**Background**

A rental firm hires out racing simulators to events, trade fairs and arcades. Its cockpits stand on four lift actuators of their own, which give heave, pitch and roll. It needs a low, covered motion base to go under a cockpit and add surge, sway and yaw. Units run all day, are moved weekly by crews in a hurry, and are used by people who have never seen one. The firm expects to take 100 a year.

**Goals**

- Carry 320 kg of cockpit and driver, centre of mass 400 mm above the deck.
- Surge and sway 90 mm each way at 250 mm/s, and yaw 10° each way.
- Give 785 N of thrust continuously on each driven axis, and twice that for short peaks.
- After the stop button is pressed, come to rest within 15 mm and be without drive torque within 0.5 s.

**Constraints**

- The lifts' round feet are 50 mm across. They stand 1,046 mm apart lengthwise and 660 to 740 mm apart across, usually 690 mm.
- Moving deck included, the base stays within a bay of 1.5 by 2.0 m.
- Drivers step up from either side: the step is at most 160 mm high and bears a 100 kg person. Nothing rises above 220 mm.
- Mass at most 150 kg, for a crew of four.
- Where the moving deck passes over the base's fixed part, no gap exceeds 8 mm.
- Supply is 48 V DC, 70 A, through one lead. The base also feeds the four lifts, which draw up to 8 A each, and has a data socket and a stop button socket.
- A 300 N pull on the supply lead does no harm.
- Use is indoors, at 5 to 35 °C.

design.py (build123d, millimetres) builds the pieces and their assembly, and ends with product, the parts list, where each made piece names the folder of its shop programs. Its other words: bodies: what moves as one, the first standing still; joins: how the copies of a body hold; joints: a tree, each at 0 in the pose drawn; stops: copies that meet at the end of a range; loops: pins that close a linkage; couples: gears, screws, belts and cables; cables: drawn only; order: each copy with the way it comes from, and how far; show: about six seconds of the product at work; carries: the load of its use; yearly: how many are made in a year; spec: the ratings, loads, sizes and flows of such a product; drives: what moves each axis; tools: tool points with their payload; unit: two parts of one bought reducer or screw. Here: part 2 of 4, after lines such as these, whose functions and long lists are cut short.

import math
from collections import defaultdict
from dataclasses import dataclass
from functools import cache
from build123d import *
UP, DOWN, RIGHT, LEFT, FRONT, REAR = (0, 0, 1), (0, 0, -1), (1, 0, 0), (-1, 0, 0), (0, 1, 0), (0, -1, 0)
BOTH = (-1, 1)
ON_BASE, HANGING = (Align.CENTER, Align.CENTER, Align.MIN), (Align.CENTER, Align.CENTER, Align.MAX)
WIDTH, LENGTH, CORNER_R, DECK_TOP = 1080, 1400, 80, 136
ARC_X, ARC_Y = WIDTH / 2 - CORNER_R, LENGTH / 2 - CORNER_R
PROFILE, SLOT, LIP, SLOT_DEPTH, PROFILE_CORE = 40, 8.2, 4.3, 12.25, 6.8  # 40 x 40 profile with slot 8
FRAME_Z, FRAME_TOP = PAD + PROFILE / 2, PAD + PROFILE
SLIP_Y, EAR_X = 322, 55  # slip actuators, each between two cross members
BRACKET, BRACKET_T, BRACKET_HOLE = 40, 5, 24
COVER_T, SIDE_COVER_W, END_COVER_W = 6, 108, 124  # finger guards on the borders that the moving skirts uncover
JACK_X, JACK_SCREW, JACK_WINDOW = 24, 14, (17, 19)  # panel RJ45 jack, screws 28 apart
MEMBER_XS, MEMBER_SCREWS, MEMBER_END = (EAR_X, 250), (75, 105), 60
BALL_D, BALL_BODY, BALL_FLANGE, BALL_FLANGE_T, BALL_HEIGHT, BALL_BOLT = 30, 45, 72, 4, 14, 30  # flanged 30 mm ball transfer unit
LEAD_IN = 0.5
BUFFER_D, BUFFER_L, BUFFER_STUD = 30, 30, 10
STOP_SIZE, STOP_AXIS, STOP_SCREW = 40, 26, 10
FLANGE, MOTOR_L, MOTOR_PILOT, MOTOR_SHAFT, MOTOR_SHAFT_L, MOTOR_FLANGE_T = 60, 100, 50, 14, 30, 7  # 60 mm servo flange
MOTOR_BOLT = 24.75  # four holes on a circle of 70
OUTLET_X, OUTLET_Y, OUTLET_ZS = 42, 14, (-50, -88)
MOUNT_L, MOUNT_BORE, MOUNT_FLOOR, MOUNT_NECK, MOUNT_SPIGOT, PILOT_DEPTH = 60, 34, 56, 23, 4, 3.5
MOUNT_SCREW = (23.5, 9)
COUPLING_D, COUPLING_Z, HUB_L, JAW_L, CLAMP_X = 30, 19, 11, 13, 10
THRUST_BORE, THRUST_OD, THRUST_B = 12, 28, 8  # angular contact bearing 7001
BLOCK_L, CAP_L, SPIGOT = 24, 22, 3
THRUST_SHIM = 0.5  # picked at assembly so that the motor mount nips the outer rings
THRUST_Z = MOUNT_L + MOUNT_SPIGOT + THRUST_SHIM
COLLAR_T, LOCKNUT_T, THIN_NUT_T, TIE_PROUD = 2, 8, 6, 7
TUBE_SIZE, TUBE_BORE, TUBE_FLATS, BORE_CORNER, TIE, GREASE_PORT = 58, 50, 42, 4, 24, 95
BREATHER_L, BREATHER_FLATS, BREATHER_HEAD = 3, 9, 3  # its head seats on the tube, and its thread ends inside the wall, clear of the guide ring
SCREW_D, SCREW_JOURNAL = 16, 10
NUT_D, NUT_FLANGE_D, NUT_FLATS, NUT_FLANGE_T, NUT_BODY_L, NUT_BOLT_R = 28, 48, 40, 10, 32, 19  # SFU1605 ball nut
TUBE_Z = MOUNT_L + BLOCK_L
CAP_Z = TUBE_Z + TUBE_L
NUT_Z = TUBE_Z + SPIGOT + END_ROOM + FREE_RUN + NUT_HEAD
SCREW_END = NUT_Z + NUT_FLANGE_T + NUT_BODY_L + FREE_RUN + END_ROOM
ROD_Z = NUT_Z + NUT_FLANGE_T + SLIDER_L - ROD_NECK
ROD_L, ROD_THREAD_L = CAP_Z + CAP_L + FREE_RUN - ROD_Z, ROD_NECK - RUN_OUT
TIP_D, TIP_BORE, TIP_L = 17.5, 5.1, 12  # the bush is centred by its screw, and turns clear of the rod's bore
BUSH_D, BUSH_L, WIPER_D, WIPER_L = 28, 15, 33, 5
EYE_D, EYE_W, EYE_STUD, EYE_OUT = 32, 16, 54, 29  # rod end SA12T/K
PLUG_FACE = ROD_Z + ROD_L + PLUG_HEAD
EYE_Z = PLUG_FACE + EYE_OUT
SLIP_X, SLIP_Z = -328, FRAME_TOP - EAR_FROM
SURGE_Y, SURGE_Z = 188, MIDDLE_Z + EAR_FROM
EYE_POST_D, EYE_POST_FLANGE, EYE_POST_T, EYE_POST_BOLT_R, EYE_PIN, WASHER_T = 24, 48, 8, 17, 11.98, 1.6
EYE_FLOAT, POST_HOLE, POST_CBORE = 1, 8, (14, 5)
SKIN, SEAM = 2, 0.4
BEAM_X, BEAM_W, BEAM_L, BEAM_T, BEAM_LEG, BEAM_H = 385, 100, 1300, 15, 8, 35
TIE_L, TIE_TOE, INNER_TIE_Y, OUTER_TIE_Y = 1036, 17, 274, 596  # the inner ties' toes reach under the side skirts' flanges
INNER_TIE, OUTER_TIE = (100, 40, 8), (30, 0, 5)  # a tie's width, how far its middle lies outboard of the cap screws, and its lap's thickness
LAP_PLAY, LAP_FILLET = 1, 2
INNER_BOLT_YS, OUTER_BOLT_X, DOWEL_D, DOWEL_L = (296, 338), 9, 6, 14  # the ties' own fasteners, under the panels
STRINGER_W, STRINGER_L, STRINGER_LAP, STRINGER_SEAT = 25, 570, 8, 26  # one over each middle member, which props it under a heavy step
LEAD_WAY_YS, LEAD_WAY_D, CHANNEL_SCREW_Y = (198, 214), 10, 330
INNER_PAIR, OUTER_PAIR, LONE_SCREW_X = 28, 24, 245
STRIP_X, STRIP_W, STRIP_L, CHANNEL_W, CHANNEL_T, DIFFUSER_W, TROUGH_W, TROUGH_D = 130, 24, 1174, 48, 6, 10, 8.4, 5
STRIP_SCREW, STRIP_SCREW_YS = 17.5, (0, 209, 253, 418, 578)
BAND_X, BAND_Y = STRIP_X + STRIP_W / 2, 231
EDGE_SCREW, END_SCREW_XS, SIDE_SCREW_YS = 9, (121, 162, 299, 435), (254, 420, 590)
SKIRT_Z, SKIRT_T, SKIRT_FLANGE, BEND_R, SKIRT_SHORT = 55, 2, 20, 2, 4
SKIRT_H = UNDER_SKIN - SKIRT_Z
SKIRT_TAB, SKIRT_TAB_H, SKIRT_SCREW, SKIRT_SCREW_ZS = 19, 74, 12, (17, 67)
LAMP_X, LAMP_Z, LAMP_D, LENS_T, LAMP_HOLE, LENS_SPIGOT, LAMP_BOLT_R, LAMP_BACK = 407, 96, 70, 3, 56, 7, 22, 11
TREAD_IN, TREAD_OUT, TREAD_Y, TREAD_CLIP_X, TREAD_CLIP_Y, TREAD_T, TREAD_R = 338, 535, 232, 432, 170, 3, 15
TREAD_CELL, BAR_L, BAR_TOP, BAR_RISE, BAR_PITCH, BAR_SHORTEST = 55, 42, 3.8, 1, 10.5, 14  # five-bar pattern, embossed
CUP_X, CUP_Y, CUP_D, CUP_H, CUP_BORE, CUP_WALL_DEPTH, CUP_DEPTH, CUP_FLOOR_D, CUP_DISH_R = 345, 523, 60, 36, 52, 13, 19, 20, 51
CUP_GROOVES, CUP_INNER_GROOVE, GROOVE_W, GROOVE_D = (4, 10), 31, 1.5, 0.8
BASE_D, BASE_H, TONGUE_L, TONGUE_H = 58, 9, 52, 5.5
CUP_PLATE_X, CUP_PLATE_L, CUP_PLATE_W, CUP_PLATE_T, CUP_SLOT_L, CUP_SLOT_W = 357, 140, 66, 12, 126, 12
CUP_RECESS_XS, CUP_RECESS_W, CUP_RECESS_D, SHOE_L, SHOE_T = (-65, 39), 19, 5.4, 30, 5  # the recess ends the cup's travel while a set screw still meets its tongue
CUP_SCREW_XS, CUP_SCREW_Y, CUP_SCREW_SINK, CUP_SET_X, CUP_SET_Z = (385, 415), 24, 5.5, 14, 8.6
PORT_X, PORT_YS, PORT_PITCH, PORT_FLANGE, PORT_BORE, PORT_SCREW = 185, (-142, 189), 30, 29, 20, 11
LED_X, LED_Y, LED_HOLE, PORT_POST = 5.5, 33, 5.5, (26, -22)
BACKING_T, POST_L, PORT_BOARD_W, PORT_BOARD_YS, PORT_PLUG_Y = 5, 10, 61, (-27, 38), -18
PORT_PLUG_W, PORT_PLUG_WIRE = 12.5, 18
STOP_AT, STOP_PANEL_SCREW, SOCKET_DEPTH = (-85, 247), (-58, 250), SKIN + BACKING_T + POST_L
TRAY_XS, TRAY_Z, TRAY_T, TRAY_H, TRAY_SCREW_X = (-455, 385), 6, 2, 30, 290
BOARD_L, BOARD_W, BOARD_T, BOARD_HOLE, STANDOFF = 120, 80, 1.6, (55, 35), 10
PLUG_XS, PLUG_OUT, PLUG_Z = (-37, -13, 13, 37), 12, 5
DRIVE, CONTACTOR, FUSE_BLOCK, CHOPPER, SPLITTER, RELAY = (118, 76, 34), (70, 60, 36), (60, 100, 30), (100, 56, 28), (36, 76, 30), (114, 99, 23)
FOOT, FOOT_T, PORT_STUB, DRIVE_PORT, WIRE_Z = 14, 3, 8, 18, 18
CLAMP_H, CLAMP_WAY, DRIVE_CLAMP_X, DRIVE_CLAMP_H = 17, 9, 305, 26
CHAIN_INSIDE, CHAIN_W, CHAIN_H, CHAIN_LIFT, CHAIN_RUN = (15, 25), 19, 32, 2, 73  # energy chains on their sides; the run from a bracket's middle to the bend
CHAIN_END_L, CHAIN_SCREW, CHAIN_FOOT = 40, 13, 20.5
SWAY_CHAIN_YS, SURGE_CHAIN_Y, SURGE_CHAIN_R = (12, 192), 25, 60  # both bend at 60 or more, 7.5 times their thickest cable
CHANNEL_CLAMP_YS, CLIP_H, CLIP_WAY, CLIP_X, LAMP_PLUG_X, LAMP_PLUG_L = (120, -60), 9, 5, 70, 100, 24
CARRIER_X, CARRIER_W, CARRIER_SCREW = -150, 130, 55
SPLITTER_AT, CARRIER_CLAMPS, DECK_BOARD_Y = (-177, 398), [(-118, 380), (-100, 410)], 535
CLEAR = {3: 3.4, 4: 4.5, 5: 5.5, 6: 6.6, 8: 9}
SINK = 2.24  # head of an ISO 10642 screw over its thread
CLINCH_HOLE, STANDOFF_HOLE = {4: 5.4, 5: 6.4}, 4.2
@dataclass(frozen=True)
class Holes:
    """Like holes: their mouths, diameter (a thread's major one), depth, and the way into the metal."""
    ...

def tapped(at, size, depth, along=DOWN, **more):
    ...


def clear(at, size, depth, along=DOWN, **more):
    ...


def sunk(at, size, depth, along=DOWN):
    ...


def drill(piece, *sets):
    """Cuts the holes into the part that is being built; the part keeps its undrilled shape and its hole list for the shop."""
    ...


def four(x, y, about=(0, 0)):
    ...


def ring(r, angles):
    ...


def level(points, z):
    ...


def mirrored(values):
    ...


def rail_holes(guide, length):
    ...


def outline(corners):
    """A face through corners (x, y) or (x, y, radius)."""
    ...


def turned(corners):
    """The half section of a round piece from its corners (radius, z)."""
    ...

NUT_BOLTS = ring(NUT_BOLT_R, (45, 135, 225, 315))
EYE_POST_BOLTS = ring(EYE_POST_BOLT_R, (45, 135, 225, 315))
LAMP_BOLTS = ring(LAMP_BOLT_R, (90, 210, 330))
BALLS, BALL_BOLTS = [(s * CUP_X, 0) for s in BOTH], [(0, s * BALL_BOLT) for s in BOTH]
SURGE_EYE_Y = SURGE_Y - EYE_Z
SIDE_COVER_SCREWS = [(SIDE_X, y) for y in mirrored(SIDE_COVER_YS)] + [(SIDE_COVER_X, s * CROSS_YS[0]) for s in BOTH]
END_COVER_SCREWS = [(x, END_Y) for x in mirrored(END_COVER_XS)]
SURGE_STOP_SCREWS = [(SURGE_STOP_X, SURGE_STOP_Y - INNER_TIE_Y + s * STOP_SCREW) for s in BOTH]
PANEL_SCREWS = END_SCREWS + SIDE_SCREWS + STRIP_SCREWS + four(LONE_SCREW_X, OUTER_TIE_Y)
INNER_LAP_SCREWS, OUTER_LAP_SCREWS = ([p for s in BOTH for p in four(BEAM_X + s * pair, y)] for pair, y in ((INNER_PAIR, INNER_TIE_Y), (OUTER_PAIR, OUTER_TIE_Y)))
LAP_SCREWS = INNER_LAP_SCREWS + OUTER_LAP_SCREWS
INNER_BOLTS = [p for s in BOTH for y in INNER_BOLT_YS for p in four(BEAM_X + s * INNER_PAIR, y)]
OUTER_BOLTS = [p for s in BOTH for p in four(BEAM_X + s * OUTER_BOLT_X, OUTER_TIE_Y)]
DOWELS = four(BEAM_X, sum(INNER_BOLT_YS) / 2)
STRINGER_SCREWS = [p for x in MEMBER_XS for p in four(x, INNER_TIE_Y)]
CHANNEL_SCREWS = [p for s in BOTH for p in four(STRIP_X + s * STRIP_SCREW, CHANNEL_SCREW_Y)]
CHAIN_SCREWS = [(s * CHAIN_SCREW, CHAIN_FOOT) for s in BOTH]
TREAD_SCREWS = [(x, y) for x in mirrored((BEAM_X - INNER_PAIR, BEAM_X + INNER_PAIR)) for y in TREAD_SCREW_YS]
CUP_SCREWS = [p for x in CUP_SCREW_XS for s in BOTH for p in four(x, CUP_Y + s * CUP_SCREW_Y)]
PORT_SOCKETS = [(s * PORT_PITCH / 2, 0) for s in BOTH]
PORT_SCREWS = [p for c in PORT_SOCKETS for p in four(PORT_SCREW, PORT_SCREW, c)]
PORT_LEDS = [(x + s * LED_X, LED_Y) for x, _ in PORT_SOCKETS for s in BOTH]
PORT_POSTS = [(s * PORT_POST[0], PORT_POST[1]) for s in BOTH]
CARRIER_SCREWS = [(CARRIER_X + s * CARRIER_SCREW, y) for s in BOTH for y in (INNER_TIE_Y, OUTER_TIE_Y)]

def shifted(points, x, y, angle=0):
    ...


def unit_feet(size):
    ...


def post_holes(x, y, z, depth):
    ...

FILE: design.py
def tie_bar(width, offset, lap):
    """A flat bar with its top face at z = 0 and the cap screws on y = 0; it laps over both beams, and the light channels lie in it."""
    with BuildPart() as bar:
        with Locations((0, offset)):
            Box(TIE_L, width, BEAM_T, align=HANGING)
            with GridLocations(2 * STRIP_X, 0, 2, 1):
                Box(CHANNEL_W + LAP_PLAY, width, CHANNEL_T, align=HANGING, mode=Mode.SUBTRACT)
        with BuildSketch(Plane.XZ), Locations(*[(s * BEAM_X, -lap - BEAM_T / 2) for s in BOTH]):
            RectangleRounded(BEAM_W + LAP_PLAY + 2 * LAP_FILLET, BEAM_T, LAP_FILLET)
        extrude(amount=width, both=True, mode=Mode.SUBTRACT)
    return bar.part


def on_tie(points, y, z=0):
    return [(u, v - y, z) for u, v in points if abs(v - y) < INNER_TIE[0]]


def make_outer_tie():
    y, lap = OUTER_TIE_Y, OUTER_TIE[2]
    with BuildPart() as piece:
        add(tie_bar(*OUTER_TIE))
        return drill(piece,
                     sunk(on_tie(OUTER_BOLTS, y), 5, lap),
                     clear(on_tie(OUTER_LAP_SCREWS, y), 6, lap),
                     sunk(on_tie(CARRIER_SCREWS, y), 5, BEAM_T),
                     tapped([(s * LONE_SCREW_X, 0, 0) for s in BOTH], 4, BEAM_T))


def make_inner_tie():
    """Takes the surge thrust into the beams by a dowel and two rows of bolts at each lap; its toes carry the side skirts, and so the step's edge."""
    y, (width, offset, lap) = INNER_TIE_Y, INNER_TIE
    with BuildPart() as piece:
        add(tie_bar(*INNER_TIE))
        with Locations(*[(s * (TIE_L + TIE_TOE) / 2, offset, -SKIRT_T) for s in BOTH]):
            Box(TIE_TOE, width, BEAM_T - SKIRT_T, align=HANGING)
        with BuildSketch(), Locations(*[(x, offset - width / 2) for x in mirrored(MEMBER_XS)]):
            RectangleRounded(STRINGER_W + LAP_PLAY, 2 * STRINGER_SEAT, 4)
        extrude(amount=-STRINGER_LAP, mode=Mode.SUBTRACT)
        return drill(piece,
                     sunk(on_tie(INNER_BOLTS, y), 6, lap),
                     Holes(on_tie(DOWELS, y), DOWEL_D, lap, reamed=True),
                     tapped(on_tie(INNER_LAP_SCREWS, y), 6, lap),
                     sunk(on_tie(CARRIER_SCREWS, y), 5, BEAM_T),
                     sunk(level(SURGE_STOP_SCREWS, 0), 8, BEAM_T),
                     tapped(on_tie(STRINGER_SCREWS, y, -STRINGER_LAP), 5, BEAM_T - STRINGER_LAP),
                     tapped(on_tie(CHANNEL_SCREWS, y, -CHANNEL_T), 4, BEAM_T - CHANNEL_T),
                     post_holes(0, -SURGE_EYE_Y - y, 0, BEAM_T))


def make_stringer():
    """Lies along y between the inner ties and carries the middle panels; its top face is z = 0."""
    between = 2 * (INNER_TIE_Y + INNER_TIE[1]) - INNER_TIE[0] - LAP_PLAY
    with BuildPart() as piece:
        Box(STRINGER_W, STRINGER_L, STRINGER_LAP, align=HANGING)
        Box(STRINGER_W, between, BEAM_T, align=HANGING)
        return drill(piece,
                     sunk([(0, s * INNER_TIE_Y, 0) for s in BOTH], 5, STRINGER_LAP),
                     tapped([(STOP_PANEL_SCREW[0] + MEMBER_XS[0], STOP_PANEL_SCREW[1], 0)], 4, 8, blind=True),
                     Holes([(STRINGER_W / 2, y, -BEAM_T / 2) for y in LEAD_WAY_YS], LEAD_WAY_D, STRINGER_W, LEFT))


SPLITTER_SCREWS = shifted(unit_feet(SPLITTER), *SPLITTER_AT, 90)
CARRIER_STANDOFFS = four(*BOARD_HOLE, (CARRIER_X, DECK_BOARD_Y))


def make_carrier():
    with BuildPart() as piece:
        with BuildSketch(), Locations((CARRIER_X, (INNER_TIE_Y + OUTER_TIE_Y) / 2)):
            RectangleRounded(CARRIER_W, OUTER_TIE_Y - INNER_TIE_Y + 20, 6)
        extrude(amount=TRAY_T)
        return drill(piece,
                     Holes(level(SPLITTER_SCREWS, TRAY_T), CLINCH_HOLE[4], TRAY_T, reamed=True),
                     Holes(level(CARRIER_SCREWS + CARRIER_CLAMPS, TRAY_T), CLINCH_HOLE[5], TRAY_T, reamed=True),
                     Holes(level(CARRIER_STANDOFFS, TRAY_T), STANDOFF_HOLE, TRAY_T, reamed=True))


# ======================================================================== Deck cover
def port_pattern(points):
    return [p for y in PORT_YS for p in shifted(points, PORT_X, y, 180 * (y < 0))]


def deck_panel(corners, *more):
    """A panel in the deck's own x and y, with every deck hole that falls inside it."""
    face = outline(corners)
    sets = [(PANEL_SCREWS, CLEAR[4]), (LAP_SCREWS, CLEAR[6]), (TREAD_SCREWS + CUP_SCREWS, CLEAR[5]), *more]
    inside = [(level([p for p in points if face.is_inside((*p, 0))], SKIN), d) for points, d in sets]
    with BuildPart() as piece:
        extrude(face, SKIN)
        return drill(piece, *[Holes(at, d, SKIN) for at, d in inside if at])


GAP = SEAM / 2


def make_corner_panel():
    return deck_panel([(BAND_X + GAP, BAND_Y + GAP), (WIDTH / 2, BAND_Y + GAP), (WIDTH / 2, LENGTH / 2, CORNER_R), (BAND_X + GAP, LENGTH / 2)])


def make_side_panel():
    return deck_panel([(BAND_X + GAP, GAP - BAND_Y), (WIDTH / 2, GAP - BAND_Y), (WIDTH / 2, BAND_Y - GAP), (BAND_X + GAP, BAND_Y - GAP)],
                      (port_pattern(PORT_SOCKETS), PORT_BORE + SEAM), (port_pattern(PORT_SCREWS + PORT_POSTS), CLEAR[3]), (port_pattern(PORT_LEDS), LED_HOLE))


def make_centre_panel():
    x, y = BAND_X - STRIP_W - GAP, BAND_Y - GAP
    return deck_panel([(-x, -y), (x, -y), (x, y), (-x, y)])


def end_panel(*more):
    x = BAND_X - STRIP_W - GAP
    side = [(x, BAND_Y + GAP), (x, STRIP_L / 2 + GAP), (BAND_X - GAP, STRIP_L / 2 + GAP), (BAND_X - GAP, LENGTH / 2)]
    return deck_panel(side + [(-u, v) for u, v in reversed(side)], *more)


def make_rear_panel():
    return end_panel()


def make_front_panel():
    return end_panel(([STOP_AT], PORT_BORE + SEAM), (four(PORT_SCREW, PORT_SCREW, STOP_AT), CLEAR[3]), ([STOP_PANEL_SCREW], CLEAR[4]))


def skirt(half, nuts, *more):
    """The outer face lies in y = 0, the flange points to +y; half is the distance to the start of the corner's arc."""
    section = outline([(0, 0), (SKIRT_T, 0), (SKIRT_T, SKIRT_H - SKIRT_T, BEND_R), (SKIRT_FLANGE, SKIRT_H - SKIRT_T), (SKIRT_FLANGE, SKIRT_H), (0, SKIRT_H, BEND_R + SKIRT_T)])
    with BuildPart() as piece:
        extrude(Plane.YZ * section, half - SKIRT_SHORT, both=True)
        return drill(piece,
                     Holes([(x, EDGE_SCREW, SKIRT_H) for x in mirrored(nuts)], CLINCH_HOLE[4], SKIRT_T, reamed=True),
                     clear([(s * (half - SKIRT_SCREW), 0, z) for s in BOTH for z in SKIRT_SCREW_ZS], 4, SKIRT_T, FRONT), *more)


def make_rear_skirt():
    return skirt(ARC_X, END_SCREW_XS, Holes([(s * LAMP_X, 0, LAMP_Z - SKIRT_Z) for s in BOTH], LAMP_HOLE, SKIRT_T, FRONT))


def make_front_skirt():
    return skirt(ARC_X, END_SCREW_XS)


def make_side_skirt():
    return skirt(ARC_Y, SIDE_SCREW_YS)


SKIRT_R = CORNER_R - SKIRT_T


def make_skirt_corner():
    inner, notch = SKIRT_R - SKIRT_T, SKIRT_SHORT - 1
    with BuildPart() as piece:
        extrude(outline([(SKIRT_R, -SKIRT_TAB), (SKIRT_R, SKIRT_R, SKIRT_R), (-SKIRT_TAB, SKIRT_R), (-SKIRT_TAB, inner), (inner, inner, inner), (inner, -SKIRT_TAB)]), SKIRT_H)
        with Locations((SKIRT_R, -notch - SKIRT_TAB / 2, SKIRT_TAB_H), (-notch - SKIRT_TAB / 2, SKIRT_R, SKIRT_TAB_H)):
            Box(SKIRT_TAB, SKIRT_TAB, SKIRT_H, align=ON_BASE, mode=Mode.SUBTRACT)  # the tabs pass under the skirts' flanges
        return drill(piece,
                     Holes([(SKIRT_R, -SKIRT_SCREW, z) for z in SKIRT_SCREW_ZS], CLINCH_HOLE[4], SKIRT_T, LEFT, reamed=True),
                     Holes([(-SKIRT_SCREW, SKIRT_R, z) for z in SKIRT_SCREW_ZS], CLINCH_HOLE[4], SKIRT_T, REAR, reamed=True))


def channel_section():
    top = CHANNEL_T + SKIN
    side = [(CHANNEL_W / 2, 0), (CHANNEL_W / 2, CHANNEL_T), (STRIP_W / 2, CHANNEL_T), (STRIP_W / 2, top), (DIFFUSER_W / 2, top), (DIFFUSER_W / 2, CHANNEL_T),
            (TROUGH_W / 2, CHANNEL_T), (TROUGH_W / 2, top - TROUGH_D)]
    return outline(side + [(-x, y) for x, y in reversed(side)])


def make_light_channel():
    with BuildPart() as piece:
        extrude(Plane.XZ * channel_section(), STRIP_L / 2, both=True)
        return drill(piece,
                     tapped([(s * STRIP_SCREW, y, CHANNEL_T) for s in BOTH for y in mirrored(STRIP_SCREW_YS)], 4, CHANNEL_T),
                     sunk(level(four(STRIP_SCREW, CHANNEL_SCREW_Y) + [(STRIP_SCREW, SURGE_CHAIN_Y + s * CHAIN_SCREW) for s in BOTH], CHANNEL_T), 4, CHANNEL_T),
                     tapped([(-STRIP_SCREW, y, CHANNEL_T) for y in CHANNEL_CLAMP_YS], 5, CHANNEL_T))


def make_diffuser():
    with BuildPart() as piece:
        Box(DIFFUSER_W - 0.2, STRIP_L, SKIN, align=ON_BASE)
    return piece.part


LENS_SECTION = [(0, -LENS_T), (LAMP_D / 2 - 1, -LENS_T), (LAMP_D / 2, 1 - LENS_T), (LAMP_D / 2, 0), (LAMP_HOLE / 2 - 0.2, 0),
                (LAMP_HOLE / 2 - 0.2, LENS_SPIGOT - LEAD_IN), (LAMP_HOLE / 2 - 0.2 - LEAD_IN, LENS_SPIGOT), (0, LENS_SPIGOT)]


def make_lamp_lens():
    with BuildPart() as piece:
        revolve(turned(LENS_SECTION), Axis.Z)
        return drill(piece, tapped(level(LAMP_BOLTS, LENS_SPIGOT), 3, 6.8, blind=True))


TREAD_PLAN = [(TREAD_OUT, -TREAD_Y, TREAD_R), (TREAD_OUT, TREAD_Y, TREAD_R), (TREAD_CLIP_X, TREAD_Y, TREAD_R), (TREAD_IN, TREAD_CLIP_Y, TREAD_R),
              (TREAD_IN, -TREAD_CLIP_Y, TREAD_R), (TREAD_CLIP_X, -TREAD_Y, TREAD_R)]


def tread_bars():
    """Middle, length and angle of each raised bar: groups of five at 45 degrees, cut short at the edges and the screws."""
    edges = [(Vector(*a[:2]), Vector(*b[:2]) - Vector(*a[:2])) for a, b in zip(TREAD_PLAN, TREAD_PLAN[1:] + TREAD_PLAN[:1])]

    def free(p):
        return all(way.normalized().cross(p - a).Z > 9.5 for a, way in edges) and all(math.dist((p.X, p.Y), s) > 13 for s in TREAD_SCREWS)

    bars, step, half = [], TREAD_CELL / math.sqrt(2), BAR_L // 2
    for i in range(-3, 4):
        for j in range(-6, 7):
            if (i + j) % 2 == 0:
                angle = 45 if i % 2 else -45
                way, across = (Vector(*ring(1, [a])[0]) for a in (angle, angle + 90))
                for k in range(-2, 3):
                    middle = Vector((TREAD_IN + TREAD_OUT) / 2 + i * step, j * step) + across * k * BAR_PITCH
                    marks = "".join("x" if free(middle + way * s) else " " for s in range(-half, half + 1))
                    run = max(marks.split() or [""], key=len)
                    if len(run) > BAR_SHORTEST:
                        at = middle + way * (marks.index(run) + (len(run) - 1) / 2 - half)
                        bars.append((round(at.X, 2), round(at.Y, 2), len(run) - 1, angle))
    return bars


@cache
def tread_bar(length):
    with BuildPart() as bar:
        with BuildSketch():
            SlotOverall(length + 2 * BAR_RISE, BAR_TOP + 2 * BAR_RISE)
        extrude(amount=BAR_RISE, taper=45)
    return bar.part


def make_tread_plate():
    bars = [Location((x, y, 0), angle) * tread_bar(length) for x, y, length, angle in tread_bars()]
    with BuildPart() as piece:
        extrude(outline(TREAD_PLAN), TREAD_T)
        add([Pos(0, 0, TREAD_T) * bar for bar in bars])
        add(bars, mode=Mode.SUBTRACT)
        return drill(piece, clear(level([p for p in TREAD_SCREWS if p[0] > 0], TREAD_T), 5, TREAD_T))


def make_cup_plate():
    """The origin is the middle of the underside, +x outboard."""
    with BuildPart() as piece:
        with BuildSketch():
            RectangleRounded(CUP_PLATE_L, CUP_PLATE_W, 10)
            RectangleRounded(CUP_SLOT_L, CUP_SLOT_W, 4.5, mode=Mode.SUBTRACT)
        extrude(amount=CUP_PLATE_T)
        with BuildSketch(), Locations((sum(CUP_RECESS_XS) / 2, 0)):
            RectangleRounded(CUP_RECESS_XS[1] - CUP_RECESS_XS[0], CUP_RECESS_W, 4.5)
        extrude(amount=CUP_RECESS_D, mode=Mode.SUBTRACT)
        reach = (CUP_PLATE_W - CUP_SLOT_W) / 2
        return drill(piece,
                     clear([(x - CUP_PLATE_X, s * CUP_SCREW_Y, CUP_PLATE_T) for x in CUP_SCREW_XS for s in BOTH], 5, CUP_PLATE_T, cbore=(10, CUP_SCREW_SINK)),
                     tapped([(CUP_X - CUP_PLATE_X + s * CUP_SET_X, -CUP_PLATE_W / 2, CUP_SET_Z) for s in BOTH], 4, reach, FRONT, cbore=(4.5, reach - 10)))


def make_cup_shoe():
    """Slides in the cup plate's recess and can't turn there, so that turning the cup on its stud clamps it."""
    with BuildPart() as piece:
        with BuildSketch():
            RectangleRounded(SHOE_L, CUP_RECESS_W - 0.6, 3)
        extrude(amount=SHOE_T)
        return drill(piece, tapped([(0, 0, SHOE_T)], 6, SHOE_T))


def make_cup_base():
    with BuildPart() as piece:
        Cylinder(BASE_D / 2, BASE_H, align=ON_BASE)
        with BuildSketch():
            RectangleRounded(TONGUE_L, CUP_SLOT_W - 0.2, 3)  # runs in the cup plate's slot
        extrude(amount=-TONGUE_H)
        return drill(piece, clear([(0, 0, BASE_H)], 6, BASE_H + TONGUE_H))


def make_cup():
    r, bore, floor = CUP_D / 2, CUP_BORE / 2, CUP_H - CUP_DEPTH
    with BuildPart() as piece:
        with BuildSketch(Plane.XZ):
            with BuildLine():
                Polyline((CUP_FLOOR_D / 2, floor), (0, floor), (0, 0), (r - LEAD_IN, 0), (r, LEAD_IN), (r, CUP_H - LEAD_IN), (r - LEAD_IN, CUP_H),
                         (bore + LEAD_IN, CUP_H), (bore, CUP_H - LEAD_IN), (bore, CUP_H - CUP_WALL_DEPTH))
                RadiusArc((bore, CUP_H - CUP_WALL_DEPTH), (CUP_FLOOR_D / 2, floor), CUP_DISH_R)
            make_face()
            with Locations(*[(r, z) for z in CUP_GROOVES], (bore, CUP_INNER_GROOVE)):
                Rectangle(2 * GROOVE_D, GROOVE_W, align=(Align.CENTER, Align.MIN), mode=Mode.SUBTRACT)
        revolve(axis=Axis.Z)
        return drill(piece, tapped([(0, 0, 0)], 6, 11, UP, blind=True))


def make_port_backing():
    with BuildPart() as piece:
        with BuildSketch():
            with Locations((0, -6)):
                RectangleRounded(PORT_BOARD_W, 46, 3)
            with Locations(*PORT_SOCKETS):
                Circle((PORT_BORE + SEAM) / 2, mode=Mode.SUBTRACT)
        extrude(amount=BACKING_T)
        return drill(piece, tapped(level(PORT_SCREWS, BACKING_T), 3, BACKING_T), clear(level(PORT_POSTS, BACKING_T), 3, BACKING_T))


def make_port_board():
    with BuildPart() as piece:
        with Locations((0, sum(PORT_BOARD_YS) / 2)):
            Box(PORT_BOARD_W, PORT_BOARD_YS[1] - PORT_BOARD_YS[0], BOARD_T, align=ON_BASE)
        return drill(piece, Holes(level(PORT_POSTS, BOARD_T), 3.2, BOARD_T))


def make_controller_board():
    with BuildPart() as piece:
        Box(BOARD_L, BOARD_W, BOARD_T, align=ON_BASE)
        return drill(piece, Holes(level(four(*BOARD_HOLE), BOARD_T), 3.2, BOARD_T))


# ======================================================================== Bought parts
HEADS = {"ISO4762": {3: 5.5, 4: 7, 5: 8.5, 6: 10, 8: 13}, "ISO7380": {3: 5.7, 4: 7.6, 5: 9.5, 6: 10.5, 8: 14}}
KEY = {3: 2, 4: 2.5, 5: 3, 6: 4, 8: 5}


@cache
def make_screw(name):
    """A standard screw from its name, such as ISO7380 M4x8."""
    kind, size = name.split()
    d, length = map(int, size[1:].split("x"))
    r, head = d / 2, HEADS.get(kind, {}).get(d, SINK * d) / 2
    top, key = {"ISO4762": (d, KEY[d] * 1.25), "ISO7380": (0.55 * d, KEY[d]), "ISO10642": (0, KEY[d])}.get(kind, (0, r))
    with BuildPart() as piece:
        with BuildSketch(Plane.XZ):
            with BuildLine():
                shank = [(0, top), (0, -length), (0.8 * r, -length), (r, 0.2 * r - length)]
                if kind == "ISO7380":
                    Polyline(*shank, (r, 0), (head, 0), (head, 0.15 * top))
                    RadiusArc((head, 0.15 * top), (0.65 * key, top), -head)
                    Line((0.65 * key, top), (0, top))
                else:
                    crown = {"ISO4762": [(r, 0), (head, 0), (head, 0.9 * top), (head - 0.1 * top, top)], "ISO10642": [(r, r - head), (head, 0)]}
                    Polyline(*shank, *crown.get(kind, [(r, 0)]), close=True)
            make_face()
        revolve(axis=Axis.Z)
        if kind != "ROD":
            with BuildSketch(Plane.XY.offset(top)):
                RegularPolygon(key / 2, 6, major_radius=False)
            extrude(amount=-0.4 * d, mode=Mode.SUBTRACT)
    return piece.part


def make_nut(size, flats, height):
    with BuildPart() as piece:
        with BuildSketch():
            RegularPolygon(flats / 2, 6, major_radius=False)
            Circle(size / 2, mode=Mode.SUBTRACT)
        extrude(amount=height)
    return piece.part


def make_clinch_nut(size, outside):
    r, shank = size / 2, CLINCH_HOLE[size] / 2
    with BuildPart() as piece:
        revolve(turned([(r, -0.9), (shank, -0.9), (shank, 0), (outside / 2, 0), (outside / 2, 2), (r, 2)]), Axis.Z)
    return piece.part


def make_cable_bush(hole, length):
    """Its flange lies on z = 0."""
    r, bore = hole / 2 + 0.15, hole / 2 - 0.8  # the rubber is squeezed in its hole
    with BuildPart() as piece:
        revolve(turned([(bore, 1.5), (bore, -length), (r, -length), (r, 0), (r + 2, 0), (r + 2, 1.5)]), Axis.Z)
    return piece.part


SLOT_NUT_Z = (-1.5, -9.5)


def make_slot_nut(size):
    """Lies along x under the profile's face at z = 0."""
    top, bottom = SLOT_NUT_Z
    side = [(3.9, top), (3.9, -LIP), (6.8, -LIP), (6.8, bottom + 1.5), (5.3, bottom)]
    with BuildPart() as piece:
        extrude(Plane.YZ * outline(side + [(-y, z) for y, z in reversed(side)]), 8, both=True)
        Cylinder(size / 2, -bottom, align=HANGING, mode=Mode.SUBTRACT)
    return piece.part


def make_corner_bracket():
    with BuildPart() as piece:
        extrude(outline([(0, 0), (BRACKET, 0), (BRACKET, BRACKET_T), (BRACKET_T, BRACKET), (0, BRACKET)]), 17, both=True)
        with Locations((BRACKET_T, BRACKET_T, 0)):
            Box(BRACKET, BRACKET, 28, align=(Align.MIN, Align.MIN, Align.CENTER), mode=Mode.SUBTRACT)
        return drill(piece, clear([(BRACKET_HOLE, 0, 0)], 8, BRACKET_T, FRONT), clear([(0, BRACKET_HOLE, 0)], 8, BRACKET_T, RIGHT))


def rail_section(guide, play=0):
    x, z = guide.rail_w / 2 + play, guide.rail_h
    side = [(x, 0), (x, 0.3 * z), (x - 2, 0.3 * z + 2), (x - 2, 0.7 * z - 2 - play), (x, 0.7 * z - play), (x, z - 1.5), (x - 1.5, z + play)]
    return Plane.YZ * outline(side + [(-u, v) for u, v in reversed(side)])


def make_rail(guide, length):
    with BuildPart() as piece:
        extrude(rail_section(guide), length / 2, both=True)
        return drill(piece, clear([(x, 0, guide.rail_h) for x in rail_holes(guide, length)], guide.screw, guide.rail_h, cbore=(1.9 * guide.screw, guide.rail_h - guide.seat)))


def block_threads(guide):
    return level(four(guide.holes[0] / 2, guide.holes[1] / 2), guide.height)


BLOCK_THREAD = 6


def make_guide_block(guide):
    with BuildPart() as piece:
        with Locations((0, 0, guide.height)):
            Box(0.66 * guide.block_l, guide.block_w, guide.height - 4.6, align=HANGING)
        with Locations((0, 0, guide.height - 0.6)):
            Box(guide.block_l, guide.block_w - 1, guide.height - 5.2, align=HANGING)  # end seals
        with Locations(Location((guide.block_l / 2, 0, guide.height - 5), (0, 90, 0))):
            Cylinder(2.5, 5, align=ON_BASE)  # grease nipple
        extrude(rail_section(guide, 0.04), guide.block_l, both=True, mode=Mode.SUBTRACT)
        return drill(piece, Holes(block_threads(guide), guide.screw, BLOCK_THREAD))


def make_ball_unit():
    """The flange's seat is z = 0; the ball that rolls in it is drawn fixed"""
    r = BALL_BODY / 2
    with BuildPart() as piece:
        revolve(turned([(0, -10), (13, -10), (20, -BALL_FLANGE_T), (BALL_FLANGE / 2, -BALL_FLANGE_T), (BALL_FLANGE / 2, 0), (r, 0), (r, 19), (r - 4, 23), (0, 23)]), Axis.Z)
        with Locations((0, 0, BALL_D / 2 - BALL_HEIGHT)):
            Sphere(BALL_D / 2)
        return drill(piece, clear(level(BALL_BOLTS, 0), 4, BALL_FLANGE_T))


def make_buffer():
    """The rubber stands on z = 0, bonded to the plate of its stud."""
    r = BUFFER_D / 2
    with BuildPart() as piece:
        revolve(turned([(0, -BUFFER_STUD), (4, -BUFFER_STUD), (4, 0), (r, 0), (r, BUFFER_L, 3), (0, BUFFER_L)]), Axis.Z)
    return piece.part


def make_breather_plug():
    """Its head's sealing face is z = 0."""
    with BuildPart() as piece:
        with BuildSketch():
            RegularPolygon(BREATHER_FLATS / 2, 6, major_radius=False)
        extrude(amount=BREATHER_HEAD)
        Cylinder(3, BREATHER_L, align=HANGING)
    return piece.part


def make_motor_case():
    with BuildPart() as piece:
        with BuildSketch():
            RectangleRounded(FLANGE, FLANGE, 4)
        extrude(amount=-MOTOR_FLANGE_T)
        with BuildSketch():
            Rectangle(FLANGE, FLANGE)
            with Locations(*four(FLANGE / 2, FLANGE / 2)):
                RectangleRounded(22, 22, 5, mode=Mode.SUBTRACT)
        extrude(amount=-MOTOR_L + 22)
        Cylinder(28, MOTOR_L, align=HANGING)  # encoder cover
        Cylinder(MOTOR_PILOT / 2, 3, align=ON_BASE)
        with Locations(*[(OUTLET_X, OUTLET_Y, z) for z in OUTLET_ZS]):
            Box(22, 9, 16, align=(Align.MAX, Align.CENTER, Align.CENTER))  # power and encoder plugs
        with Locations((0, 0, -12)):
            Cylinder(15.3, 60, align=HANGING, mode=Mode.SUBTRACT)
        return drill(piece, Holes([(0, 0, 3)], MOTOR_SHAFT + 0.06, 88), clear(level(four(MOTOR_BOLT, MOTOR_BOLT), 0), 5, MOTOR_FLANGE_T))


def make_motor_rotor():
    r = MOTOR_SHAFT / 2
    with BuildPart() as piece:
        revolve(turned([(0, -84), (r, -84), (r, -71.95), (15, -71.95), (15, -12.05), (r, -12.05), (r, MOTOR_SHAFT_L - LEAD_IN), (r - LEAD_IN, MOTOR_SHAFT_L), (0, MOTOR_SHAFT_L)]), Axis.Z)
    return piece.part


def quadrants(angles, wide):
    """Jaws or spider legs of the coupling."""
    with BuildSketch() as jaws:
        for a in angles:
            Polygon((0, 0), *ring(COUPLING_D, (a - wide / 2, a + wide / 2)), align=None)
        Circle(COUPLING_D / 2, mode=Mode.INTERSECT)
        Circle(8, mode=Mode.SUBTRACT)
    return jaws.sketch


def make_coupling_hub(bore, jaws):
    """A slit clamp hub under z = 0 with two jaws above it."""
    with BuildPart() as piece:
        Cylinder(COUPLING_D / 2, HUB_L, align=HANGING)
        extrude(quadrants(jaws, 45), JAW_L - 1)
        Cylinder(bore / 2, HUB_L, align=HANGING, mode=Mode.SUBTRACT)
        Box(COUPLING_D, 1.2, HUB_L, align=(Align.MIN, Align.CENTER, Align.MAX), mode=Mode.SUBTRACT)
        with Locations(Location((CLAMP_X, 0, -HUB_L / 2), (90, 0, 0))):
            Cylinder(2, 16)  # clamp screw
    return piece.part


def make_spider():
    with BuildPart() as piece:
        extrude(quadrants((0, 90, 180, 270), 45), JAW_L)
        with BuildSketch():
            Circle(8)
            Circle(4, mode=Mode.SUBTRACT)
        extrude(amount=JAW_L)
    return piece.part


SCREW_START, SCREW_SHOULDER = COUPLING_Z + HUB_L + JAW_L, THRUST_Z + 2 * THRUST_B
SCREW_THREAD = (SCREW_START + HUB_L + 0.5, THRUST_Z - 0.5)


def make_ball_screw():
    with BuildPart() as piece:
        revolve(turned([(0, SCREW_START), (SCREW_JOURNAL / 2, SCREW_START), (SCREW_JOURNAL / 2, SCREW_THREAD[0]), (THRUST_BORE / 2, SCREW_THREAD[0]), (THRUST_BORE / 2, SCREW_SHOULDER),
                        (SCREW_D / 2, SCREW_SHOULDER), (SCREW_D / 2, SCREW_END), (0, SCREW_END)]), Axis.Z)
        return drill(piece, Holes([(0, 0, SCREW_END)], 5, 11))


def make_ball_nut():
    with BuildPart() as piece:
        with BuildSketch():
            Circle(NUT_FLANGE_D / 2)
            Rectangle(NUT_FLATS, NUT_FLANGE_D + 1, mode=Mode.INTERSECT)
        extrude(amount=NUT_FLANGE_T)
        Cylinder(NUT_D / 2, NUT_FLANGE_T + NUT_BODY_L, align=ON_BASE)
        return drill(piece, Holes([(0, 0, 0)], SCREW_D + 0.06, NUT_FLANGE_T + NUT_BODY_L, UP), clear(level(NUT_BOLTS + ring(NUT_BOLT_R, (90, 270)), 0), 5, NUT_FLANGE_T, UP))


def make_rod_end():
    """The eye is at the origin with its bore along y, and the stud points to -z; its ball is drawn fixed"""
    with BuildPart() as piece:
        Cylinder(EYE_D / 2, 12, rotation=(90, 0, 0))
        Cylinder(8, EYE_W, rotation=(90, 0, 0))
        Cylinder(5.99, EYE_D / 2 + 2, align=HANGING)
        with Locations((0, 0, -EYE_D / 2 - 2)):
            Cylinder(6, EYE_STUD - EYE_D / 2 - 2, align=HANGING)
        Cylinder(6.02, EYE_W, rotation=(90, 0, 0), mode=Mode.SUBTRACT)
    return piece.part


def make_socket(flange, bore, screw, depth):
    """A square flange socket on a panel at z = 0, with its latch toward +y."""
    with BuildPart() as piece:
        with BuildSketch():
            RectangleRounded(flange, flange, 4)
            with Locations((0, flange / 2)):
                RectangleRounded(0.5 * flange, 6, 1.5)
        extrude(amount=3)
        Cylinder(bore / 2, 5, align=ON_BASE)
        Cylinder(bore / 2 - 0.1, depth, align=HANGING)
        with Locations((0, 0, 5)):
            Cylinder(bore / 2 - 2.5, 9, align=HANGING, mode=Mode.SUBTRACT)
        return drill(piece, clear(level(four(screw, screw), 3), 3, 3))


def make_socket_cap(cap, bore, strap):
    """A rubber dust cap that plugs the socket's mouth; its strap runs to -y and is drawn without its loop"""
    with BuildPart() as piece:
        revolve(turned([(0, 1), (bore / 2 - 2.4, 1), (bore / 2 - 2.4, 5), (cap / 2, 5), (cap / 2, 7), (cap / 2 - 1.5, 8.5), (0, 8.5)]), Axis.Z)
        with Locations((0, 0, 5)):
            Box(7, strap, 2, align=(Align.CENTER, Align.MAX, Align.MIN))
    return piece.part

def make_data_jack():
    with BuildPart() as piece:
        with BuildSketch():
            RectangleRounded(18, 22, 2)
            SlotCenterToCenter(2 * JACK_SCREW, 10, rotation=90)
        extrude(amount=3)
        with BuildSketch():
            RectangleRounded(JACK_WINDOW[0] - 0.4, JACK_WINDOW[1] - 0.4, 2.5)
        extrude(amount=-24)
        with Locations((0, 0, 3)):
            Box(13.5, 16, 16, align=HANGING, mode=Mode.SUBTRACT)
        return drill(piece, clear([(0, s * JACK_SCREW, 3) for s in BOTH], 3, 3))


def make_jack_shield():
    with BuildPart() as piece:
        with BuildSketch():
            Rectangle(13.5, 16)
            with Locations((-1, 0)):
                Rectangle(7, 11.9, mode=Mode.SUBTRACT)  # RJ45 opening
                Rectangle(6.5, 6, align=(Align.MIN, Align.CENTER), mode=Mode.SUBTRACT)
        extrude(amount=-16)
    return piece.part


def make_unit(size, fins=0):
    """A boxed electrical unit on two feet, with two terminal strips at each end."""
    length, width, height = size
    with BuildPart() as piece:
        with BuildSketch():
            RectangleRounded(length, width, 3)
        extrude(amount=height)
        Box(length + 2 * FOOT, 14, FOOT_T, align=ON_BASE)
        with Locations((0, 0, WIRE_Z - 7)), GridLocations(0, width / 2 + 3, 1, 2):
            Box(length + 2 * PORT_STUB, width / 2 - 9, min(14, height - WIRE_Z + 7), align=ON_BASE)
        if fins:
            with Locations((0, 0, height)), GridLocations(0, (width - 10) / fins, 1, fins):
                Box(length - 16, 3, 4, align=HANGING, mode=Mode.SUBTRACT)
        return drill(piece, clear(level(unit_feet(size), FOOT_T), 4, FOOT_T))


def make_cable_clamp(way, z, height, sizes):
    """Two cables pass along x; the clamp's two ribbed halves are drawn as one"""
    with BuildPart() as piece:
        Box(16, 2 * way + 18, height, align=ON_BASE)
        return drill(piece, clear([(0, 0, height)], 5, height), *[Holes([(-8, s * way, z)], d, 16, RIGHT) for s, d in zip(BOTH, sizes)])


def make_cable_clip():
    """A thin lead passes along x; it snaps in from the free face."""
    with BuildPart() as piece:
        Box(14, 12, CLIP_H, align=ON_BASE)
        with Locations((0, 0, CLIP_WAY)):
            Cylinder(1.6, 14, rotation=(0, 90, 0), mode=Mode.SUBTRACT)
            Box(14, 2, CLIP_H, align=ON_BASE, mode=Mode.SUBTRACT)
    return piece.part


def make_chain_bracket():
    """The end of an energy chain that lies on its side: the cables pass along x and are tied to it, and its foot is inside the bend."""
    with BuildPart() as piece:
        Box(CHAIN_END_L, CHAIN_FOOT + 7, CLAMP_H, align=(Align.CENTER, Align.MIN, Align.MIN))
        Box(CHAIN_END_L, CHAIN_W, CHAIN_H, align=ON_BASE)
        with Locations((0, 0, CHAIN_H / 2)):
            Box(CHAIN_END_L, *CHAIN_INSIDE, mode=Mode.SUBTRACT)
        return drill(piece, clear(level(CHAIN_SCREWS, CLAMP_H), 5, CLAMP_H))


def make_locknut():
    with BuildPart() as piece:
        with BuildSketch():
            Circle(11)
            Rectangle(19, 19, mode=Mode.INTERSECT)
            Circle(THRUST_BORE / 2, mode=Mode.SUBTRACT)
        extrude(amount=LOCKNUT_T)
    return piece.part


def make_supply_plug():
    """Header and keyed screw terminal plug at a board's edge (y = 0)."""
    with BuildPart() as piece:
        Box(12.2, 12, 8.6, align=(Align.CENTER, Align.MAX, Align.MIN))
        Box(10.2, PLUG_OUT, 15, align=(Align.CENTER, Align.MIN, Align.MIN))
    return piece.part


def make_board_plug():
    """Header, keyed plug and boot at a board's edge (y = 0); the cable leaves toward +y."""
    with BuildPart() as piece:
        Box(17.4, 11.5, 6.1, align=(Align.CENTER, Align.MAX, Align.MIN))
        Box(15.8, PLUG_OUT, 9, align=(Align.CENTER, Align.MIN, Align.MIN))
    return piece.part


def make_port_plug():
    with BuildPart() as piece:
        Box(22.3, 8.6, 12, align=HANGING)
        with Locations((0, 0, -12)):
            Box(20.3, PORT_PLUG_W, 14, align=HANGING)
    return piece.part


def make_indicator():
    height = POST_L + BACKING_T + SKIN
    with BuildPart() as piece:
        Cylinder(2.2, height - 2, align=ON_BASE)
        Cylinder(1.5, height + 1, align=ON_BASE)
        with Locations((0, 0, height + 1)):
            Sphere(1.5)
    return piece.part


def make_lamp_module():
    r, inner = LAMP_HOLE / 2 + 3, LAMP_HOLE / 2
    with BuildPart() as piece:
        revolve(turned([(inner, 0), (r, 0), (r, LAMP_BACK - 2), (0, LAMP_BACK - 2), (0, LENS_SPIGOT - SKIRT_T), (inner, LENS_SPIGOT - SKIRT_T)]), Axis.Z)
        return drill(piece, clear(level(LAMP_BOLTS, LAMP_BACK - 2), 3, LAMP_BACK))


def make_led_tape():
    with BuildPart() as piece:
        Box(8, STRIP_L, 1.5, align=ON_BASE)
    return piece.part


# ======================================================================== Places, bodies, joins and the order of assembly
AT, BODIES, JOINS = defaultdict(list), defaultdict(list), []
AWAY = 300


def spot(x, y, z, way=UP, across=None):
    return Plane((x, y, z), x_dir=across, z_dir=way).location


def spots(points, z, way=UP, frame=Location(), across=None):
    return [frame * spot(x, y, z, way, across) for x, y in points]


def put(name, body, *places):
    """Places copies of a piece on a body, and gives their names."""
    names = [f"{name}-{len(AT[name]) + k + 1}" for k in range(len(places))]
    AT[name] += places
    BODIES[body] += names
    return names


def place_of(name):
    piece, _, number = name.rpartition("-")
    return AT[piece][int(number) - 1]


def point(place, *local):
    return [round(v, 3) for v in (place * Pos(*local)).position]


def heading(place, local=UP):
    return [round(b - a, 3) for a, b in zip(point(place, 0, 0, 0), point(place, *local))]


def join(how, names, onto):
    JOINS.extend([name, onto[k * len(onto) // len(names)], how] for k, name in enumerate(names))
    return names


def come(names, way=UP, travel=AWAY):
    return [{"put": names, "from": list(way), "travel": travel}]


def axial(names, sense=1, then=None, first=45):
    """Each copy comes along its own axis; with then, it is first brought in from that side."""
    ways = defaultdict(list)
    for name in names:
        ways[tuple(sense * v for v in heading(place_of(name)))].append(name)
    if then:
        return [{"put": some, "path": [[first * v for v in way], [AWAY * v for v in then]]} for way, some in ways.items()]
    return [step for way, some in ways.items() for step in come(some, way)]


def slid(names):
    """Slot nuts go in from the end of their profile."""
    return come(names, heading(place_of(names[0]), RIGHT), LENGTH)


def group(name, steps, way=UP, travel=AWAY):
    return [{"group": name, "steps": steps}] + come(["@" + name], way, travel)


ENDS = {"rear": Location(), "front": Rot(0, 0, 180)}
CORNERS = [Location((i * ARC_X, j * ARC_Y, 0), angle) for i, j, angle in ((1, 1, 0), (-1, 1, 90), (-1, -1, 180), (1, -1, 270))]
SLIP_FRAME = spot(SLIP_X, -SLIP_Y, SLIP_Z, RIGHT, FRONT)
ACTUATORS = {"rear slip": SLIP_FRAME, "front slip": ENDS["front"] * SLIP_FRAME, "surge": spot(0, SURGE_Y, SURGE_Z, REAR, LEFT)}
COVER_SCREWS = [p for turn in ENDS.values() for p in spots(SIDE_COVER_SCREWS + END_COVER_SCREWS, FRAME_TOP + COVER_T, frame=turn)]
EARS = [(EAR_X, MOUNT_L + BLOCK_L / 2), (EAR_X, CAP_Z + CAP_L / 2), (-EAR_X, CAP_Z + CAP_L / 2)]


def actuator(axis, fixed, moving):
    """The steps that build one rod actuator on the bench."""
    frame, rotor = ACTUATORS[axis], axis + " screw"
    out, back = heading(frame), heading(frame, DOWN)

    def one(name, body, z, *turn):
        return put(name, body, frame * Location((0, 0, z), turn or (0, 0, 0)))

    def fit(names, way):
        return come(names, way, EYE_Z + MOTOR_L)

    screw, block, cap = one("Ball screw", rotor, 0), one("Bearing block", fixed, MOUNT_L), one("Front cap", fixed, CAP_Z)
    tube = frame * Location((0, 0, TUBE_Z), 90 - 90 * heading(frame, FRONT)[2])  # its port faces up
    thrust = [one("Thrust inner ring", rotor, z) + one("Thrust outer ring", fixed, z) for z in (THRUST_Z + THRUST_B, THRUST_Z)]
    motor = one("Motor", fixed, 0) + one("Motor rotor", rotor, 0)
    coupling = (join("clamp", one("Motor hub", rotor, COUPLING_Z + HUB_L), motor[1:]) + one("Coupling spider", rotor, COUPLING_Z + HUB_L)
                + join("clamp", one("Screw hub", rotor, SCREW_START, 180, 0, 0), screw))
    return (fit(screw + one("Ball nut", moving, NUT_Z), out)
            + group(axis + " slider", come(one("Slider", moving, NUT_Z + NUT_FLANGE_T)) + fit(one("Guide ring", moving, NUT_Z + NUT_FLANGE_T), back), out)
            + fit(put("Ball nut screw", moving, *spots(NUT_BOLTS, NUT_Z, DOWN, frame)), back)
            + fit(one("Tip bush", rotor, SCREW_END), out)
            + fit(one("Tip screw", rotor, SCREW_END + TIP_L), out)
            + group(axis + " bearing block", come(block) + fit(thrust[0], back) + fit(thrust[1], back), back)
            + fit(one("Bearing shim", fixed, THRUST_Z - THRUST_SHIM), back)
            + fit(one("Bearing collar", rotor, THRUST_Z - COLLAR_T), back)
            + fit(one("Bearing locknut", rotor, THRUST_Z - COLLAR_T - LOCKNUT_T), back)
            + fit(one("Motor mount", fixed, 0), back)
            + axial(put("Mount screw", fixed, *spots(four(*MOUNT_SCREW)[::2], TUBE_Z - 7, UP, frame)), then=heading(frame, LEFT))
            + axial(put("Mount screw", fixed, *spots(four(*MOUNT_SCREW)[1::2], TUBE_Z - 7, UP, frame)), then=heading(frame, RIGHT))
            + fit(coupling, back)
            + fit(motor, back)
            + fit(put("Motor screw", fixed, *spots(four(MOTOR_BOLT, MOTOR_BOLT), -MOTOR_FLANGE_T, DOWN, frame)), back)
            + fit(one("Rod", moving, ROD_Z), out)
            + fit(one("Rod plug", moving, ROD_Z + ROD_L), out)
            + fit(put("Actuator tube", fixed, tube), out)
            + axial(put("Breather plug", fixed, tube * spot(0, TUBE_SIZE / 2, GREASE_PORT, FRONT)))
            + fit(put("Tie rod", fixed, *spots(four(TIE, TIE), CAP_Z + CAP_L + TIE_PROUD, UP, frame)), out)
            + group(axis + " front cap", come(cap) + fit(join("press", one("Rod bush", fixed, CAP_Z + CAP_L - WIPER_L - BUSH_L), cap), out)
                    + fit(join("press", one("Rod wiper", fixed, CAP_Z + CAP_L - WIPER_L), cap), out), out)
            + fit(put("Tie nut", fixed, *spots(four(TIE, TIE), CAP_Z + CAP_L, UP, frame)), out)
            + group(axis + " eye", come(one("Rod end", moving, EYE_Z)) + fit(one("Thin nut", moving, PLUG_FACE), back), out))


def ear_places(axis, y, across):
    frame = ACTUATORS[axis]
    return [spot(*point(frame, x, y, z), heading(frame, FRONT), across) for x, z in EARS]


def post_in_eye(name, body, at, length):
    """The post hangs from the place at, and goes down through the eye."""
    post = at * spot(0, 0, 0, DOWN, RIGHT)
    return come(put(name, body, post)) + axial(put("Eye washer", body, post * Pos(0, 0, length))) + axial(put("Eye screw", body, post * Pos(0, 0, length + WASHER_T)))


def post_screws(name, body, at):
    """Washers and screws in the counterbores of the face at."""
    return (come(put("Post washer", body, *spots(EYE_POST_BOLTS, -POST_CBORE[1], frame=at)))
            + come(put(name, body, *spots(EYE_POST_BOLTS, WASHER_T - POST_CBORE[1], frame=at))))


def end_stop(body, at):
    """A stop block with its buffer, hung under the place at."""
    block = at * spot(0, 0, 0, DOWN, RIGHT)
    return come(put("Stop block", body, block), DOWN) + axial(put("Buffer", body, block * spot(STOP_SIZE / 2, 0, STOP_AXIS, RIGHT)))
